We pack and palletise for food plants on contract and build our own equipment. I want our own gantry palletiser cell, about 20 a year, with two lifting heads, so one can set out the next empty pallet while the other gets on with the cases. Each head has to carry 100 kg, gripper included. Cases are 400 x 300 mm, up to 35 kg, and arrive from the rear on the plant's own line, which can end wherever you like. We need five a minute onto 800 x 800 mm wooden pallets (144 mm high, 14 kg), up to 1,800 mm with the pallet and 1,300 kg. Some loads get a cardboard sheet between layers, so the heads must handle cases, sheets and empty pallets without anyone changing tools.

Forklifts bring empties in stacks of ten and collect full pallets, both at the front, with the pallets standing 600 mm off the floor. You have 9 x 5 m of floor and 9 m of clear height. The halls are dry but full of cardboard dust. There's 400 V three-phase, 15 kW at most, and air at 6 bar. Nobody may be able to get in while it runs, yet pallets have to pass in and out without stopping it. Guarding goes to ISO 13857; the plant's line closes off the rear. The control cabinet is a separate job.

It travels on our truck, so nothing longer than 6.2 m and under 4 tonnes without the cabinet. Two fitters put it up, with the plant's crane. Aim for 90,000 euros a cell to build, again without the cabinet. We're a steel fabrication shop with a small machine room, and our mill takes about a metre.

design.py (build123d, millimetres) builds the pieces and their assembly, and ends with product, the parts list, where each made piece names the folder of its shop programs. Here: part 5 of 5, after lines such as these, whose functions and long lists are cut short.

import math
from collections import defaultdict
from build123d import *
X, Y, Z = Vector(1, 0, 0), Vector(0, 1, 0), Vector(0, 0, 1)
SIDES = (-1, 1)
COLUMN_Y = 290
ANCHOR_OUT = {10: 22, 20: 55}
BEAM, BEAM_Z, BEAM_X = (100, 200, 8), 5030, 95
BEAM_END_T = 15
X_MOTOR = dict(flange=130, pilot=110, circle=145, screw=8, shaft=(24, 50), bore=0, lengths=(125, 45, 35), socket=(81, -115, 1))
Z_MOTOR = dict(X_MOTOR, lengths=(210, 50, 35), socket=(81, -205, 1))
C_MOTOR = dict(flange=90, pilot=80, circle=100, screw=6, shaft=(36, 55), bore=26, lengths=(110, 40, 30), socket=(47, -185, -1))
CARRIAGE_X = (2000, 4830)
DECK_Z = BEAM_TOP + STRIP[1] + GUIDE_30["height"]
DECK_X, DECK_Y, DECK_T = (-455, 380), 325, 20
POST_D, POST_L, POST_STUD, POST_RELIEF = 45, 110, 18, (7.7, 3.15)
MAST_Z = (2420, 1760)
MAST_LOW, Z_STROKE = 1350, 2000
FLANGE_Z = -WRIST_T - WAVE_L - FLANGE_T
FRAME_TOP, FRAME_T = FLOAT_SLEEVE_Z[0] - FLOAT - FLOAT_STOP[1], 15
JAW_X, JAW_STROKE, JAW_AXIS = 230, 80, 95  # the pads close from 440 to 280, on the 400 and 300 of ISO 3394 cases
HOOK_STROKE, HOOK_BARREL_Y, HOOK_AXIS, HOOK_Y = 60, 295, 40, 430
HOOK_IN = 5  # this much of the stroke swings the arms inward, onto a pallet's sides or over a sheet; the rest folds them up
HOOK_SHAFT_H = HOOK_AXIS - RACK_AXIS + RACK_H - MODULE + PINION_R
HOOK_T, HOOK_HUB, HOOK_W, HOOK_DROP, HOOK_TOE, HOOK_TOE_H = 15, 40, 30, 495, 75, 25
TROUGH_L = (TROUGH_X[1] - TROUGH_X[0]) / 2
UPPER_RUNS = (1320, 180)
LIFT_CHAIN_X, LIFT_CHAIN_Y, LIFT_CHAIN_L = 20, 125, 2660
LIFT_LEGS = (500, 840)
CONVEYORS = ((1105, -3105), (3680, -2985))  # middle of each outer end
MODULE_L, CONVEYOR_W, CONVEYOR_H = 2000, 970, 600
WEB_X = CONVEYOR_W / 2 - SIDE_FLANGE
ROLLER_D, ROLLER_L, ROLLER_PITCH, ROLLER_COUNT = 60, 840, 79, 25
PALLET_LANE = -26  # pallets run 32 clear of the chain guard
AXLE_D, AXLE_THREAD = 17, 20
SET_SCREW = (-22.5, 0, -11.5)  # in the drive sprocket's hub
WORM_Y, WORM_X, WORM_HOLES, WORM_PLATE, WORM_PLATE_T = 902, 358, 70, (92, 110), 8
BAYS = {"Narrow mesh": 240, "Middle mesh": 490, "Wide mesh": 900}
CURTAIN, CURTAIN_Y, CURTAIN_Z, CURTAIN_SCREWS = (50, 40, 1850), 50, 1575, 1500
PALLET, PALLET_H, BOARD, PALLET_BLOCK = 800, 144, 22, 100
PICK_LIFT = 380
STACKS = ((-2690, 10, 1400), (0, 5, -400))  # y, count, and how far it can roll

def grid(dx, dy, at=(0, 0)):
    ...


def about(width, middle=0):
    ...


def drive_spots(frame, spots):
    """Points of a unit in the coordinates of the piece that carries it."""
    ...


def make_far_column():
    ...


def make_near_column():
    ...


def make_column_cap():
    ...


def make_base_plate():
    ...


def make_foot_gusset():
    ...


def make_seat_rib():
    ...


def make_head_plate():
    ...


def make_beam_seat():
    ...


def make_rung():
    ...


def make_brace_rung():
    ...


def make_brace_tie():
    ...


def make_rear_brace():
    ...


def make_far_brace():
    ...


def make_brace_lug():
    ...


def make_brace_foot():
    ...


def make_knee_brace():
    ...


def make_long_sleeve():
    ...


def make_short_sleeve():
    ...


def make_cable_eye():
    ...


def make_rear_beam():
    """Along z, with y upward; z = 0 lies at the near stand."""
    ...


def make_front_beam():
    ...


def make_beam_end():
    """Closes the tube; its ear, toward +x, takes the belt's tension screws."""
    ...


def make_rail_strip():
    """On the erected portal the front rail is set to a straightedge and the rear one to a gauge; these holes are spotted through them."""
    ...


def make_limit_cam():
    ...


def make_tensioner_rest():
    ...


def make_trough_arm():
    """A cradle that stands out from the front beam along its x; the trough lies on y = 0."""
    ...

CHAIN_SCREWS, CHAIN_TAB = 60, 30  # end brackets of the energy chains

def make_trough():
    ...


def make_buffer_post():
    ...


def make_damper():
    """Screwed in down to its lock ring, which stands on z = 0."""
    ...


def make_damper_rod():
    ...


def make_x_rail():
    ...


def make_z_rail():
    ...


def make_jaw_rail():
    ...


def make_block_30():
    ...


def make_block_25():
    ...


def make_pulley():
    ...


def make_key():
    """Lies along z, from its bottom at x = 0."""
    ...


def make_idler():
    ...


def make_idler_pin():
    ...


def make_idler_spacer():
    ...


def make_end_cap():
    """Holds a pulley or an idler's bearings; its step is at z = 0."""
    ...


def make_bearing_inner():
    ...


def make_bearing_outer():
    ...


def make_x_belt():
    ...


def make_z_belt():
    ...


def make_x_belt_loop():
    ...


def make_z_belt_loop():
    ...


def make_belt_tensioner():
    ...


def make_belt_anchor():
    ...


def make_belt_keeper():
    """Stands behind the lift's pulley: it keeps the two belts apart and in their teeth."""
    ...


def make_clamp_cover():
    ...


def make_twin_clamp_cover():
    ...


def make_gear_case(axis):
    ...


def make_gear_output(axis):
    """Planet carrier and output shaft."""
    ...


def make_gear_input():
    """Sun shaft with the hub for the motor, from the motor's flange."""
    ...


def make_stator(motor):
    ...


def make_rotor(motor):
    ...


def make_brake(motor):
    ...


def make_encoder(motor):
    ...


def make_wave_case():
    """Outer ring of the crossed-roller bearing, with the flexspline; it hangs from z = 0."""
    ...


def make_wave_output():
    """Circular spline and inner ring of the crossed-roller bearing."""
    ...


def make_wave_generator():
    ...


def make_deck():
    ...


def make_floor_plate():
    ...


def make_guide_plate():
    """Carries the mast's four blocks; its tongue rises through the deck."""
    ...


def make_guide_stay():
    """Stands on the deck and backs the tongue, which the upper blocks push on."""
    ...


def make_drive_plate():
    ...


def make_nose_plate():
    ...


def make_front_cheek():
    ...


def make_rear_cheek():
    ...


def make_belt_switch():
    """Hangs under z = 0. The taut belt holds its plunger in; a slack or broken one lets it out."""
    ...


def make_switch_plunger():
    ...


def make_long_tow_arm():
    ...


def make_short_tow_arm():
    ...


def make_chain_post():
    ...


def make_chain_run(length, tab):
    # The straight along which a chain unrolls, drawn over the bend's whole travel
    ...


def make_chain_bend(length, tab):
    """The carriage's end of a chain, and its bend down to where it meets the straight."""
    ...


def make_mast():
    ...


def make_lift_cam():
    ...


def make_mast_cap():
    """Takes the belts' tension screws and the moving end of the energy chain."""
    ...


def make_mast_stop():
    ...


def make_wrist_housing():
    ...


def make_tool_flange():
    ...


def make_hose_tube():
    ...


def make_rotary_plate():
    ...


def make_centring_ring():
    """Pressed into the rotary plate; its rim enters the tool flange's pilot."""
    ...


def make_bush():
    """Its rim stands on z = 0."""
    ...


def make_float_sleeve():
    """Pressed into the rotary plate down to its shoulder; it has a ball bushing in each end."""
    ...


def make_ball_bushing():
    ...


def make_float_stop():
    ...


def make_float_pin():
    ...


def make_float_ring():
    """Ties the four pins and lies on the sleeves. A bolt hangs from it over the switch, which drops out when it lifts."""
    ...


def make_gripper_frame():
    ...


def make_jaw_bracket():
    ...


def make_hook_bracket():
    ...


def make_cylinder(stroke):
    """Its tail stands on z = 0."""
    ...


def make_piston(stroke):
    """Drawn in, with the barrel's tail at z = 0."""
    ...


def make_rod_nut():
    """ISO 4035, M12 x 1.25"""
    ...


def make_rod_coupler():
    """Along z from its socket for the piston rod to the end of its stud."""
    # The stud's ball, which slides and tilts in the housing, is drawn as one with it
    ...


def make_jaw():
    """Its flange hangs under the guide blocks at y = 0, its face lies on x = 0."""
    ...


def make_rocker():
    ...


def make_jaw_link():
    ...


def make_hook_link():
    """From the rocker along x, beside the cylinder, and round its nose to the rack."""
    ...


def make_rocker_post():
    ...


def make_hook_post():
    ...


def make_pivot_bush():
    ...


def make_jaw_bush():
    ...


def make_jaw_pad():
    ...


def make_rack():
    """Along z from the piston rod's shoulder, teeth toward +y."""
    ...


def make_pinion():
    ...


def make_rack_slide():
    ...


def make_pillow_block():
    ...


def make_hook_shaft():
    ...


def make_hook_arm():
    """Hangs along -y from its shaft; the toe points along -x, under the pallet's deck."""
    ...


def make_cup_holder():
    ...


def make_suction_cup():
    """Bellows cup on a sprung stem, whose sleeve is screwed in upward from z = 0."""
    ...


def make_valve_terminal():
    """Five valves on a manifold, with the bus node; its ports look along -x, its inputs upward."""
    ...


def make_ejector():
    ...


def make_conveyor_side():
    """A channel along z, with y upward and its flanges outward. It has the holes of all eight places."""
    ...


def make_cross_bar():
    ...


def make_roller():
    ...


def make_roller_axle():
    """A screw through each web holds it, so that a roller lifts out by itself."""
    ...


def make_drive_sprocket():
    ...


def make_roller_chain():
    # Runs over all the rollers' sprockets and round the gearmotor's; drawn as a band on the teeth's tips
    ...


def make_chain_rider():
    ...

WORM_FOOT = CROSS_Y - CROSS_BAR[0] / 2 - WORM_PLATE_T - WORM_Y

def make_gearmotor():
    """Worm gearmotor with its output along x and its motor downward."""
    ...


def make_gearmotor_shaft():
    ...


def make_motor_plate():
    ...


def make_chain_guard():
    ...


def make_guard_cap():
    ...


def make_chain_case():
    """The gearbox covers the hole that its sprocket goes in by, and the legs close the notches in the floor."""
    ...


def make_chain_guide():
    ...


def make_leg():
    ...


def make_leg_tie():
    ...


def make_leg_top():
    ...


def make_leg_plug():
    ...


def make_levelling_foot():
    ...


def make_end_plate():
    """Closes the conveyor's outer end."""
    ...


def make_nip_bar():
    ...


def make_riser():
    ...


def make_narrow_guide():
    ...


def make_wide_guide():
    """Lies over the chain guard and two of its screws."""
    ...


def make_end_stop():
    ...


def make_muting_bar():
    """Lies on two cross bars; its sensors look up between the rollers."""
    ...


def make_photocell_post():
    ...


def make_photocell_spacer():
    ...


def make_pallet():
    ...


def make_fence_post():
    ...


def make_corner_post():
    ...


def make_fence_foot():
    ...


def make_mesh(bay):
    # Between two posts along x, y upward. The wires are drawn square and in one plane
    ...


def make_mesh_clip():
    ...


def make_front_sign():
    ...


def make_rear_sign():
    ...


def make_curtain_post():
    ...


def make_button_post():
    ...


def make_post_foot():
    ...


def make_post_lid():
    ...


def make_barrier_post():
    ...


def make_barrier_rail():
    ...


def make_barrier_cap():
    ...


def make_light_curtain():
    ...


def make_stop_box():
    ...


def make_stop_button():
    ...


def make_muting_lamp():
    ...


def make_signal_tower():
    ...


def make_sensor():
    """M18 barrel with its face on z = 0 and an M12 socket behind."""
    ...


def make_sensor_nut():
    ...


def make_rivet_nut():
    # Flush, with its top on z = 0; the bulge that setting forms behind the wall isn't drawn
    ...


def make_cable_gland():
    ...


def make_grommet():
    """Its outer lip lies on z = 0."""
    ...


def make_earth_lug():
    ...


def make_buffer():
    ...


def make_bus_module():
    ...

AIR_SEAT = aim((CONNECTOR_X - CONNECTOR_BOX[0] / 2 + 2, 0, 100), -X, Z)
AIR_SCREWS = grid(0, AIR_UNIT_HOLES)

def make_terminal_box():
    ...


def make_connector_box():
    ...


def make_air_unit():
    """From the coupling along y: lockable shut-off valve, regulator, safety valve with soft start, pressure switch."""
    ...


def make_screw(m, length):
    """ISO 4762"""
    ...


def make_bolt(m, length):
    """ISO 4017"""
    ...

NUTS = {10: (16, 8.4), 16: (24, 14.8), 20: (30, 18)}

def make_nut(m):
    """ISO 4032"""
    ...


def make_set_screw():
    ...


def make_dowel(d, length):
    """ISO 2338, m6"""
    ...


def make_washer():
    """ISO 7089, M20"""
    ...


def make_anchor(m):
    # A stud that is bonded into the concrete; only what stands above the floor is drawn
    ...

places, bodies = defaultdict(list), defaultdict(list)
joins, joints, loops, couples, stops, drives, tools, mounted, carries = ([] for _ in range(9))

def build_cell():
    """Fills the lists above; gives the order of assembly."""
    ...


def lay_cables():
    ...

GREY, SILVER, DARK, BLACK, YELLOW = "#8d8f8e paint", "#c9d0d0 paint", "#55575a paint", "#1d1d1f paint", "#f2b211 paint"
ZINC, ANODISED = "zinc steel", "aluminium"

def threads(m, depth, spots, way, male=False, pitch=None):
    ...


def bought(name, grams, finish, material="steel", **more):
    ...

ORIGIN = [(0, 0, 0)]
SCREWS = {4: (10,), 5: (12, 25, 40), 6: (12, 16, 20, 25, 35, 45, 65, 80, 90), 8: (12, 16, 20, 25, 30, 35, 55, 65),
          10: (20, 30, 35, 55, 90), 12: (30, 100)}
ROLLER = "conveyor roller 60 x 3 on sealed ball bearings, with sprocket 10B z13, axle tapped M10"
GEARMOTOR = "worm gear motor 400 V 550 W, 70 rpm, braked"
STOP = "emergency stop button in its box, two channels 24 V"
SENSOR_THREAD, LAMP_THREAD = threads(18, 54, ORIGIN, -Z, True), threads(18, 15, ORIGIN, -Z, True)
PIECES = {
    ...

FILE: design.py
    "Connector box": bought("connector box 400 x 300 x 210 with glands, and plugs for the control cabinet", 12000, GREY,
                            threads=threads(6, 12, drive_spots(AIR_SEAT, AIR_SCREWS), X)),
    "Roller": bought(ROLLER, 4400, ZINC),
    "Roller axle": bought(ROLLER, 1600, "steel", threads=[t for s in SIDES for t in threads(10, AXLE_THREAD, [(0, 0, s * WEB_X)], Z * -s)]),
    "Gearmotor": bought(GEARMOTOR, 11000, BLACK, threads=threads(8, 15, [(x, WORM_FOOT, z) for x, z in grid(WORM_HOLES, WORM_HOLES)], -Y)),
    "Gearmotor shaft": bought(GEARMOTOR, 1100, "steel"),
    "Drive sprocket": bought("sprocket 10B z13, bore 25 with keyway", 350, "steel", threads=threads(6, 10, [SET_SCREW], X)),
    "Roller chain": bought("roller chain ISO 606 10B-1", 4000, "blackened steel"),
    "Chain rider": bought("chain rider 50, polyethylene on a steel core M10", 130, "white plastic", threads=threads(10, AXLE_THREAD, ORIGIN, -Z)),
    "Levelling foot": bought("levelling foot 100, M16, with anchor lug", 800, ZINC, threads=threads(16, 92, [(0, 0, 28)], Z, True)),
    **{name: bought(f"welded wire mesh panel for a bay of {bay}", 11 * bay, BLACK) for name, bay in BAYS.items()},
    "Mesh clip": bought("mesh clip", 22, BLACK),
    "Light curtain": bought("safety light curtain with muting, type 4, resolution 14, 24 V 6 W", 3200, "#c98a12 paint", "aluminium",
                            threads=threads(6, 12, [(0, 0, z) for z in about(CURTAIN_SCREWS)], X)),
    "Stop box": bought(STOP, 180, "#eef1f2 plastic", "PC"),
    "Stop button": bought(STOP, 30, "#c0281e plastic", "PC"),
    "Muting lamp": bought("LED muting lamp 24 V 2 W", 90, "white plastic", "PC", threads=LAMP_THREAD),
    "Signal tower": bought("LED signal tower 24 V 4 W", 350, "#9a9d94 plastic", "PC", threads=LAMP_THREAD),
    "Pallet": bought("wooden pallet 800 x 800", 14000, "pine", "spruce", prop=True),
    **{f"Screw M{m}x{length}": {"bought": f"ISO4762 M{m}x{length}"} for m, lengths in SCREWS.items() for length in lengths},
    **{f"Bolt {size}": {"bought": f"ISO4017 {size}"} for size in ("M10x60", "M16x100", "M16x130", "M16x180")},
    **{f"Nut M{m}": {"bought": f"ISO4032 M{m}"} for m in NUTS},
    **{f"Dowel {size}": {"bought": f"ISO2338 {size}"} for size in ("6x32", "6x40", "8x30", "10x24")},
    "Rod nut": {"bought": "ISO4035 M12x1.25"},
    "Set screw": {"bought": "ISO4026 M6x10"},
    "Washer": {"bought": "ISO7089 M20"},
    **{f"Anchor M{m}": bought(f"bonded anchor stud M{m}", grams, ZINC, threads=threads(m, ANCHOR_OUT[m], ORIGIN, Z, True))
       for m, grams in ((10, 13), (20, 130))},
}
PIECES["Buffer post"]["threads"] = threads(10, POST_STUD, ORIGIN, -Z, True)
PIECES["Deck"]["threads"] = threads(10, POST_STUD + 3, [(DECK_X[1], s * COLUMN_Y, DECK_T / 2) for s in SIDES], -X)
PIECES["Beam end"]["threads"] = threads(10, BEAM_END_T, [(0, DECK_Z + DECK_T / 2 - BEAM_Z, BEAM_END_T / 2)], -Z)


def work_cycle():
    """The first mast takes the top pallet off its stack; the second fetches goods to the far conveyor; the next stack rolls into its gate."""
    to_stack, to_load = (x - s * PALLET_LANE - home for (x, _), s, home in zip(CONVEYORS, SIDES, CARRIAGE_X))
    hook_z = MAST_Z[0] + FLANGE_Z + FRAME_TOP + HOOK_SHAFT_H - HOOK_DROP
    catch = CONVEYOR_H + STACKS[1][1] * PALLET_H - 2 * BOARD - hook_z - 0.1

    def feed(way):
        return {"outer stack": way, "conveyor 1a": -math.degrees(2 * way / ROLLER_D)}

    down = MAST_LOW + 90 - MAST_Z[1]
    return [{"move": {"X1": to_stack, "Z2": down, "hook 1a": 2 * HOOK_IN, "hook 2a": HOOK_STROKE - HOOK_IN}, "seconds": 1.3},
            {"move": {"Z1": catch - 20, "jaw 2a": JAW_STROKE}, "seconds": 1},
            {"move": {"Z2": 200, "hook 1a": 0, **feed(210)}, "seconds": 1},
            {"move": {"Z1": catch, **feed(250)}, "seconds": 0.2},
            {"move": {"Z1": catch + PICK_LIFT, "top pallet.slide": PICK_LIFT, "X2": to_load, "C2": 90, **feed(550)}, "seconds": 1.4},
            {"move": {"C1": 90, "top pallet.turn": 90, "Z2": down, **feed(765)}, "seconds": 1},
            {"move": {"jaw 2a": 0, **feed(830)}, "seconds": 0.3},
            {"move": {"Z2": 700, **feed(1110)}, "seconds": 1.3}]


def copies(name, piece):
    return [place * piece for place in places[name]]


if __name__ == "__main__":
    order = build_cell()
    assembly = Compound(children=[
        *copies("Near column", make_near_column()),  # Near column
        *copies("Far column", make_far_column()),  # Far column
        *copies("Column cap", make_column_cap()),  # Column cap
        *copies("Rung", make_rung()),  # Rung
        *copies("Head plate", make_head_plate()),  # Head plate
        *copies("Beam seat", make_beam_seat()),  # Beam seat
        *copies("Seat rib", make_seat_rib()),  # Seat rib
        *copies("Brace lug", make_brace_lug()),  # Brace lug
        *copies("Rear brace", make_rear_brace()),  # Rear brace
        *copies("Far brace", make_far_brace()),  # Far brace
        *copies("Brace tie", make_brace_tie()),  # Brace tie
        *copies("Brace rung", make_brace_rung()),  # Brace rung
        *copies("Knee brace", make_knee_brace()),  # Knee brace
        *copies("Cable eye", make_cable_eye()),  # Cable eye
        *copies("Base plate", make_base_plate()),  # Base plate
        *copies("Foot gusset", make_foot_gusset()),  # Foot gusset
        *copies("Brace foot", make_brace_foot()),  # Brace foot
        *copies("Long sleeve", make_long_sleeve()),  # Long sleeve
        *copies("Short sleeve", make_short_sleeve()),  # Short sleeve
        *copies("Front beam", make_front_beam()),  # Front beam
        *copies("Rear beam", make_rear_beam()),  # Rear beam
        *copies("Beam end", make_beam_end()),  # Beam end
        *copies("Rail strip", make_rail_strip()),  # Rail strip
        *copies("Limit cam", make_limit_cam()),  # Limit cam
        *copies("Tensioner rest", make_tensioner_rest()),  # Tensioner rest
        *copies("Trough arm", make_trough_arm()),  # Trough arm
        *copies("Trough", make_trough()),  # Trough
        *copies("Conveyor side", make_conveyor_side()),  # Conveyor side
        *copies("Cross bar", make_cross_bar()),  # Cross bar
        *copies("Motor plate", make_motor_plate()),  # Motor plate
        *copies("End plate", make_end_plate()),  # End plate
        *copies("Nip bar", make_nip_bar()),  # Nip bar
        *copies("Chain case", make_chain_case()),  # Chain case
        *copies("Narrow guide", make_narrow_guide()),  # Narrow guide
        *copies("Wide guide", make_wide_guide()),  # Wide guide
        *copies("End stop", make_end_stop()),  # End stop
        *copies("Riser", make_riser()),  # Riser
        *copies("Muting bar", make_muting_bar()),  # Muting bar
        *copies("Long tow arm", make_long_tow_arm()),  # Long tow arm
        *copies("Short tow arm", make_short_tow_arm()),  # Short tow arm
        *copies("Leg", make_leg()),  # Leg
        *copies("Leg tie", make_leg_tie()),  # Leg tie
        *copies("Leg top", make_leg_top()),  # Leg top
        *copies("Leg plug", make_leg_plug()),  # Leg plug
        *copies("Photocell post", make_photocell_post()),  # Photocell post
        *copies("Lift cam", make_lift_cam()),  # Lift cam
        *copies("Float ring", make_float_ring()),  # Float ring
        *copies("Rocker", make_rocker()),  # Rocker
        *copies("Jaw link", make_jaw_link()),  # Jaw link
        *copies("Hook link", make_hook_link()),  # Hook link
        *copies("Fence post", make_fence_post()),  # Fence post
        *copies("Corner post", make_corner_post()),  # Corner post
        *copies("Fence foot", make_fence_foot()),  # Fence foot
        *copies("Front sign", make_front_sign()),  # Front sign
        *copies("Rear sign", make_rear_sign()),  # Rear sign
        *copies("Curtain post", make_curtain_post()),  # Curtain post
        *copies("Button post", make_button_post()),  # Button post
        *copies("Post foot", make_post_foot()),  # Post foot
        *copies("Post lid", make_post_lid()),  # Post lid
        *copies("Barrier post", make_barrier_post()),  # Barrier post
        *copies("Barrier rail", make_barrier_rail()),  # Barrier rail
        *copies("Barrier cap", make_barrier_cap()),  # Barrier cap
        *copies("Deck", make_deck()),  # Deck
        *copies("Guide plate", make_guide_plate()),  # Guide plate
        *copies("Guide stay", make_guide_stay()),  # Guide stay
        *copies("Drive plate", make_drive_plate()),  # Drive plate
        *copies("Nose plate", make_nose_plate()),  # Nose plate
        *copies("Front cheek", make_front_cheek()),  # Front cheek
        *copies("Rear cheek", make_rear_cheek()),  # Rear cheek
        *copies("Floor plate", make_floor_plate()),  # Floor plate
        *copies("Pulley", make_pulley()),  # Pulley
        *copies("Idler", make_idler()),  # Idler
        *copies("Belt tensioner", make_belt_tensioner()),  # Belt tensioner
        *copies("Belt anchor", make_belt_anchor()),  # Belt anchor
        *copies("Belt keeper", make_belt_keeper()),  # Belt keeper
        *copies("Chain post", make_chain_post()),  # Chain post
        *copies("Mast cap", make_mast_cap()),  # Mast cap
        *copies("Mast stop", make_mast_stop()),  # Mast stop
        *copies("Wrist housing", make_wrist_housing()),  # Wrist housing
        *copies("Rotary plate", make_rotary_plate()),  # Rotary plate
        *copies("Centring ring", make_centring_ring()),  # Centring ring
        *copies("Gripper frame", make_gripper_frame()),  # Gripper frame
        *copies("Jaw bracket", make_jaw_bracket()),  # Jaw bracket
        *copies("Hook bracket", make_hook_bracket()),  # Hook bracket
        *copies("Pillow block", make_pillow_block()),  # Pillow block
        *copies("Hook arm", make_hook_arm()),  # Hook arm
        *copies("Cup holder", make_cup_holder()),  # Cup holder
        *copies("Photocell spacer", make_photocell_spacer()),  # Photocell spacer
        *copies("Clamp cover", make_clamp_cover()),  # Clamp cover
        *copies("Twin clamp cover", make_twin_clamp_cover()),  # Twin clamp cover
        *copies("Hose tube", make_hose_tube()),  # Hose tube
        *copies("Rocker post", make_rocker_post()),  # Rocker post
        *copies("Hook post", make_hook_post()),  # Hook post
        *copies("Mast", make_mast()),  # Mast
        *copies("Chain guard", make_chain_guard()),  # Chain guard
        *copies("Guard cap", make_guard_cap()),  # Guard cap
        *copies("Jaw", make_jaw()),  # Jaw
        *copies("Tool flange", make_tool_flange()),  # Tool flange
        *copies("Float pin", make_float_pin()),  # Float pin
        *copies("Rack", make_rack()),  # Rack
        *copies("Pinion", make_pinion()),  # Pinion
        *copies("Hook shaft", make_hook_shaft()),  # Hook shaft
        *copies("Idler pin", make_idler_pin()),  # Idler pin
        *copies("Idler spacer", make_idler_spacer()),  # Idler spacer
        *copies("End cap", make_end_cap()),  # End cap
        *copies("Buffer post", make_buffer_post()),  # Buffer post
        *copies("Chain guide", make_chain_guide()),  # Chain guide
        *copies("Rack slide", make_rack_slide()),  # Rack slide
        *copies("Float sleeve", make_float_sleeve()),  # Float sleeve
        *copies("Pivot bush", make_pivot_bush()),  # Pivot bush
        *copies("Jaw bush", make_jaw_bush()),  # Jaw bush
        *copies("Jaw pad", make_jaw_pad()),  # Jaw pad
        *copies("X stator", make_stator(X_MOTOR)),  # X stator
        *copies("X rotor", make_rotor(X_MOTOR)),  # X rotor
        *copies("X brake", make_brake(X_MOTOR)),  # X brake
        *copies("X encoder", make_encoder(X_MOTOR)),  # X encoder
        *copies("Z stator", make_stator(Z_MOTOR)),  # Z stator
        *copies("Z rotor", make_rotor(Z_MOTOR)),  # Z rotor
        *copies("Z brake", make_brake(Z_MOTOR)),  # Z brake
        *copies("Z encoder", make_encoder(Z_MOTOR)),  # Z encoder
        *copies("C stator", make_stator(C_MOTOR)),  # C stator
        *copies("C rotor", make_rotor(C_MOTOR)),  # C rotor
        *copies("C brake", make_brake(C_MOTOR)),  # C brake
        *copies("C encoder", make_encoder(C_MOTOR)),  # C encoder
        *copies("X gear case", make_gear_case("X")),  # X gear case
        *copies("X gear output", make_gear_output("X")),  # X gear output
        *copies("X gear input", make_gear_input()),  # X gear input
        *copies("Z gear case", make_gear_case("Z")),  # Z gear case
        *copies("Z gear output", make_gear_output("Z")),  # Z gear output
        *copies("Z gear input", make_gear_input()),  # Z gear input
        *copies("Wave case", make_wave_case()),  # Wave case
        *copies("Wave output", make_wave_output()),  # Wave output
        *copies("Wave generator", make_wave_generator()),  # Wave generator
        *copies("X rail", make_x_rail()),  # X rail
        *copies("Z rail", make_z_rail()),  # Z rail
        *copies("Jaw rail", make_jaw_rail()),  # Jaw rail
        *copies("Block 30", make_block_30()),  # Block 30
        *copies("Block 25", make_block_25()),  # Block 25
        *copies("X belt", make_x_belt()),  # X belt
        *copies("X belt loop", make_x_belt_loop()),  # X belt loop
        *copies("Z belt", make_z_belt()),  # Z belt
        *copies("Z belt loop", make_z_belt_loop()),  # Z belt loop
        *copies("Key", make_key()),  # Key
        *copies("Bearing inner ring", make_bearing_inner()),  # Bearing inner ring
        *copies("Bearing outer ring", make_bearing_outer()),  # Bearing outer ring
        *copies("Buffer", make_buffer()),  # Buffer
        *copies("Damper", make_damper()),  # Damper
        *copies("Damper rod", make_damper_rod()),  # Damper rod
        *copies("Belt switch", make_belt_switch()),  # Belt switch
        *copies("Switch plunger", make_switch_plunger()),  # Switch plunger
        *copies("Ball bushing", make_ball_bushing()),  # Ball bushing
        *copies("Float stop", make_float_stop()),  # Float stop
        *copies("Outer chain run", make_chain_run(2 * TROUGH_L - CHAIN_TAB, -1)),  # Outer chain run
        *copies("Outer chain bend", make_chain_bend(UPPER_RUNS[0], -1)),  # Outer chain bend
        *copies("Inner chain run", make_chain_run(2 * TROUGH_L - CHAIN_TAB, -1)),  # Inner chain run
        *copies("Inner chain bend", make_chain_bend(UPPER_RUNS[1], -1)),  # Inner chain bend
        *copies("Lift chain run", make_chain_run(LIFT_CHAIN_L + LIFT_LEGS[0], -1)),  # Lift chain run
        *copies("Lift chain bend", make_chain_bend(LIFT_LEGS[0], 1)),  # Lift chain bend
        *copies("Long lift chain run", make_chain_run(LIFT_CHAIN_L + LIFT_LEGS[1], -1)),  # Long lift chain run
        *copies("Long lift chain bend", make_chain_bend(LIFT_LEGS[1], 1)),  # Long lift chain bend
        *copies("Jaw cylinder", make_cylinder(JAW_STROKE)),  # Jaw cylinder
        *copies("Jaw piston", make_piston(JAW_STROKE)),  # Jaw piston
        *copies("Hook cylinder", make_cylinder(HOOK_STROKE)),  # Hook cylinder
        *copies("Hook piston", make_piston(HOOK_STROKE)),  # Hook piston
        *copies("Rod coupler", make_rod_coupler()),  # Rod coupler
        *copies("Bush", make_bush()),  # Bush
        *copies("Suction cup", make_suction_cup()),  # Suction cup
        *copies("Valve terminal", make_valve_terminal()),  # Valve terminal
        *copies("Ejector", make_ejector()),  # Ejector
        *copies("Air unit", make_air_unit()),  # Air unit
        *copies("Proximity switch", make_sensor()),  # Proximity switch

        *copies("Photocell", make_sensor()),  # Photocell
        *copies("Muting sensor", make_sensor()),  # Muting sensor
        *copies("Distance sensor", make_sensor()),  # Distance sensor
        *copies("Sensor nut", make_sensor_nut()),  # Sensor nut
        *copies("Rivet nut", make_rivet_nut()),  # Rivet nut
        *copies("Cable gland", make_cable_gland()),  # Cable gland
        *copies("Grommet", make_grommet()),  # Grommet
        *copies("Earth lug", make_earth_lug()),  # Earth lug
        *copies("Bus module", make_bus_module()),  # Bus module
        *copies("Terminal box", make_terminal_box()),  # Terminal box
        *copies("Connector box", make_connector_box()),  # Connector box
        *copies("Roller", make_roller()),  # Roller
        *copies("Roller axle", make_roller_axle()),  # Roller axle
        *copies("Gearmotor", make_gearmotor()),  # Gearmotor
        *copies("Gearmotor shaft", make_gearmotor_shaft()),  # Gearmotor shaft
        *copies("Drive sprocket", make_drive_sprocket()),  # Drive sprocket
        *copies("Roller chain", make_roller_chain()),  # Roller chain
        *copies("Chain rider", make_chain_rider()),  # Chain rider
        *copies("Levelling foot", make_levelling_foot()),  # Levelling foot
        *copies("Narrow mesh", make_mesh(BAYS["Narrow mesh"])),  # Narrow mesh
        *copies("Middle mesh", make_mesh(BAYS["Middle mesh"])),  # Middle mesh
        *copies("Wide mesh", make_mesh(BAYS["Wide mesh"])),  # Wide mesh
        *copies("Mesh clip", make_mesh_clip()),  # Mesh clip
        *copies("Light curtain", make_light_curtain()),  # Light curtain
        *copies("Stop box", make_stop_box()),  # Stop box
        *copies("Stop button", make_stop_button()),  # Stop button
        *copies("Muting lamp", make_muting_lamp()),  # Muting lamp
        *copies("Signal tower", make_signal_tower()),  # Signal tower
        *copies("Pallet", make_pallet()),  # Pallet
        *copies("Screw M4x10", make_screw(4, 10)),  # Screw M4x10
        *copies("Screw M5x12", make_screw(5, 12)),  # Screw M5x12
        *copies("Screw M5x25", make_screw(5, 25)),  # Screw M5x25
        *copies("Screw M5x40", make_screw(5, 40)),  # Screw M5x40
        *copies("Screw M6x12", make_screw(6, 12)),  # Screw M6x12
        *copies("Screw M6x16", make_screw(6, 16)),  # Screw M6x16
        *copies("Screw M6x20", make_screw(6, 20)),  # Screw M6x20
        *copies("Screw M6x25", make_screw(6, 25)),  # Screw M6x25
        *copies("Screw M6x35", make_screw(6, 35)),  # Screw M6x35
        *copies("Screw M6x45", make_screw(6, 45)),  # Screw M6x45
        *copies("Screw M6x65", make_screw(6, 65)),  # Screw M6x65
        *copies("Screw M6x80", make_screw(6, 80)),  # Screw M6x80
        *copies("Screw M6x90", make_screw(6, 90)),  # Screw M6x90
        *copies("Screw M8x12", make_screw(8, 12)),  # Screw M8x12
        *copies("Screw M8x16", make_screw(8, 16)),  # Screw M8x16
        *copies("Screw M8x20", make_screw(8, 20)),  # Screw M8x20
        *copies("Screw M8x25", make_screw(8, 25)),  # Screw M8x25
        *copies("Screw M8x30", make_screw(8, 30)),  # Screw M8x30
        *copies("Screw M8x35", make_screw(8, 35)),  # Screw M8x35
        *copies("Screw M8x55", make_screw(8, 55)),  # Screw M8x55
        *copies("Screw M8x65", make_screw(8, 65)),  # Screw M8x65
        *copies("Screw M10x20", make_screw(10, 20)),  # Screw M10x20
        *copies("Screw M10x30", make_screw(10, 30)),  # Screw M10x30
        *copies("Screw M10x35", make_screw(10, 35)),  # Screw M10x35
        *copies("Screw M10x55", make_screw(10, 55)),  # Screw M10x55
        *copies("Screw M10x90", make_screw(10, 90)),  # Screw M10x90
        *copies("Screw M12x30", make_screw(12, 30)),  # Screw M12x30
        *copies("Screw M12x100", make_screw(12, 100)),  # Screw M12x100
        *copies("Bolt M10x60", make_bolt(10, 60)),  # Bolt M10x60
        *copies("Bolt M16x100", make_bolt(16, 100)),  # Bolt M16x100
        *copies("Bolt M16x130", make_bolt(16, 130)),  # Bolt M16x130
        *copies("Bolt M16x180", make_bolt(16, 180)),  # Bolt M16x180
        *copies("Nut M10", make_nut(10)),  # Nut M10
        *copies("Nut M16", make_nut(16)),  # Nut M16
        *copies("Nut M20", make_nut(20)),  # Nut M20
        *copies("Rod nut", make_rod_nut()),  # Rod nut
        *copies("Dowel 6x32", make_dowel(6, 32)),  # Dowel 6x32
        *copies("Dowel 6x40", make_dowel(6, 40)),  # Dowel 6x40
        *copies("Dowel 8x30", make_dowel(8, 30)),  # Dowel 8x30
        *copies("Dowel 10x24", make_dowel(10, 24)),  # Dowel 10x24
        *copies("Set screw", make_set_screw()),  # Set screw
        *copies("Washer", make_washer()),  # Washer
        *copies("Anchor M10", make_anchor(10)),  # Anchor M10
        *copies("Anchor M20", make_anchor(20)),  # Anchor M20
    ])

    product = {
        "name": "Portal palletizer cell with two masts",
        "yearly": 20,
        "pieces": PIECES,
        "bodies": dict(bodies),
        "joins": joins,
        "joints": joints,
        "loops": loops,
        "stops": stops,
        "couples": couples,
        "drives": drives,
        "tools": tools,  # 100 kg at each flange; with a friction of 0.5 the jaws hold 1680 N, and goods of 50 kg pull 970 at the lift's peak
        # The cabinet with its bought amplifiers, inverters, PLC and safety controller is left out.
        # Rails, all through the connector box:
        #   400 V three-phase, 40 A from the mains: six servo amplifiers and four inverters
        #   24 V, 10 A from one power unit: brakes; 24 V, 5 A from another: bus, sensors, lamps
        #   24 V, 2 A from two outputs of the safety controller in series: the valves' coils, by a pair of their own in the bus cable
        #   the cabinet has the isolator and a breaker for each amplifier, inverter and 24 V rail
        #   earth: a wire of 10 mm2 to the portal and to each conveyor module; carriages and masts by their motors' earth cores
        #   air at 6 bar, 400 l/min, through the air unit; its safety valve and pressure switch: cable d 8
        # X motors (3.5 A, peak 10.5): 12 A amplifiers, hybrid cables d 12 (4 x 1.5 mm2 with earth, brake and encoder pairs)
        # Z motors (9 A, limited to 13): 18 A amplifiers, hybrid cables d 14 (4 x 2.5 mm2)
        #   the controller lets only one lift rise at a time, and the one that sets cases goes first
        # C motors (1.8 A, peak 5.4): 6 A amplifiers, hybrid cables d 11 (4 x 1 mm2), through both chains and the mast
        # Each brake has its amplifier's 24 V 2 A output, each encoder its amplifier's input; M23 plugs of 30 A
        # Bus and 24 V, d 8: terminal box, bus module on the carriage, then through the hollow wrist to the valve terminal;
        #   air hose d 10 beside it
        # Bus module's inputs, d 5: end zones of X and Z, two slack-belt switches, and the distance sensor,
        #   which slows both carriages to 0.3 m/s from 500 before they meet
        # Valve terminal's inputs, d 4 and 5: float switch, vacuum switch, and each cylinder's position sensor. No axis moves
        #   until these confirm the grip; by the same sensors the valves stop the jaws 5 clear of a case that is set beside another
        # Conveyor motors (1.6 A, peak 3.2): 4 A inverters with brake relays, cables d 10: PLC inputs, d 5
        # Two stop buttons and the light curtains (two channels each) and the four muting sensors of each gate, d 5: safety controller.
        #   It mutes a curtain only while its sensors are covered in order. It stops all 18 drives: it takes the torque off the ten
        #   motors and closes their brakes, vents the air unit, and cuts the valves, which shut and so halt the eight cylinders
        #   with their grip kept. Lamps, d 5: its outputs
        "cables": lay_cables(),
        "order": order,
        "show": work_cycle(),
        "carries": carries,
        "stands": False,
        "mounted": mounted,
        "spec": {"grams": 3460000, "volts": 400, "watts": 15000},
    }
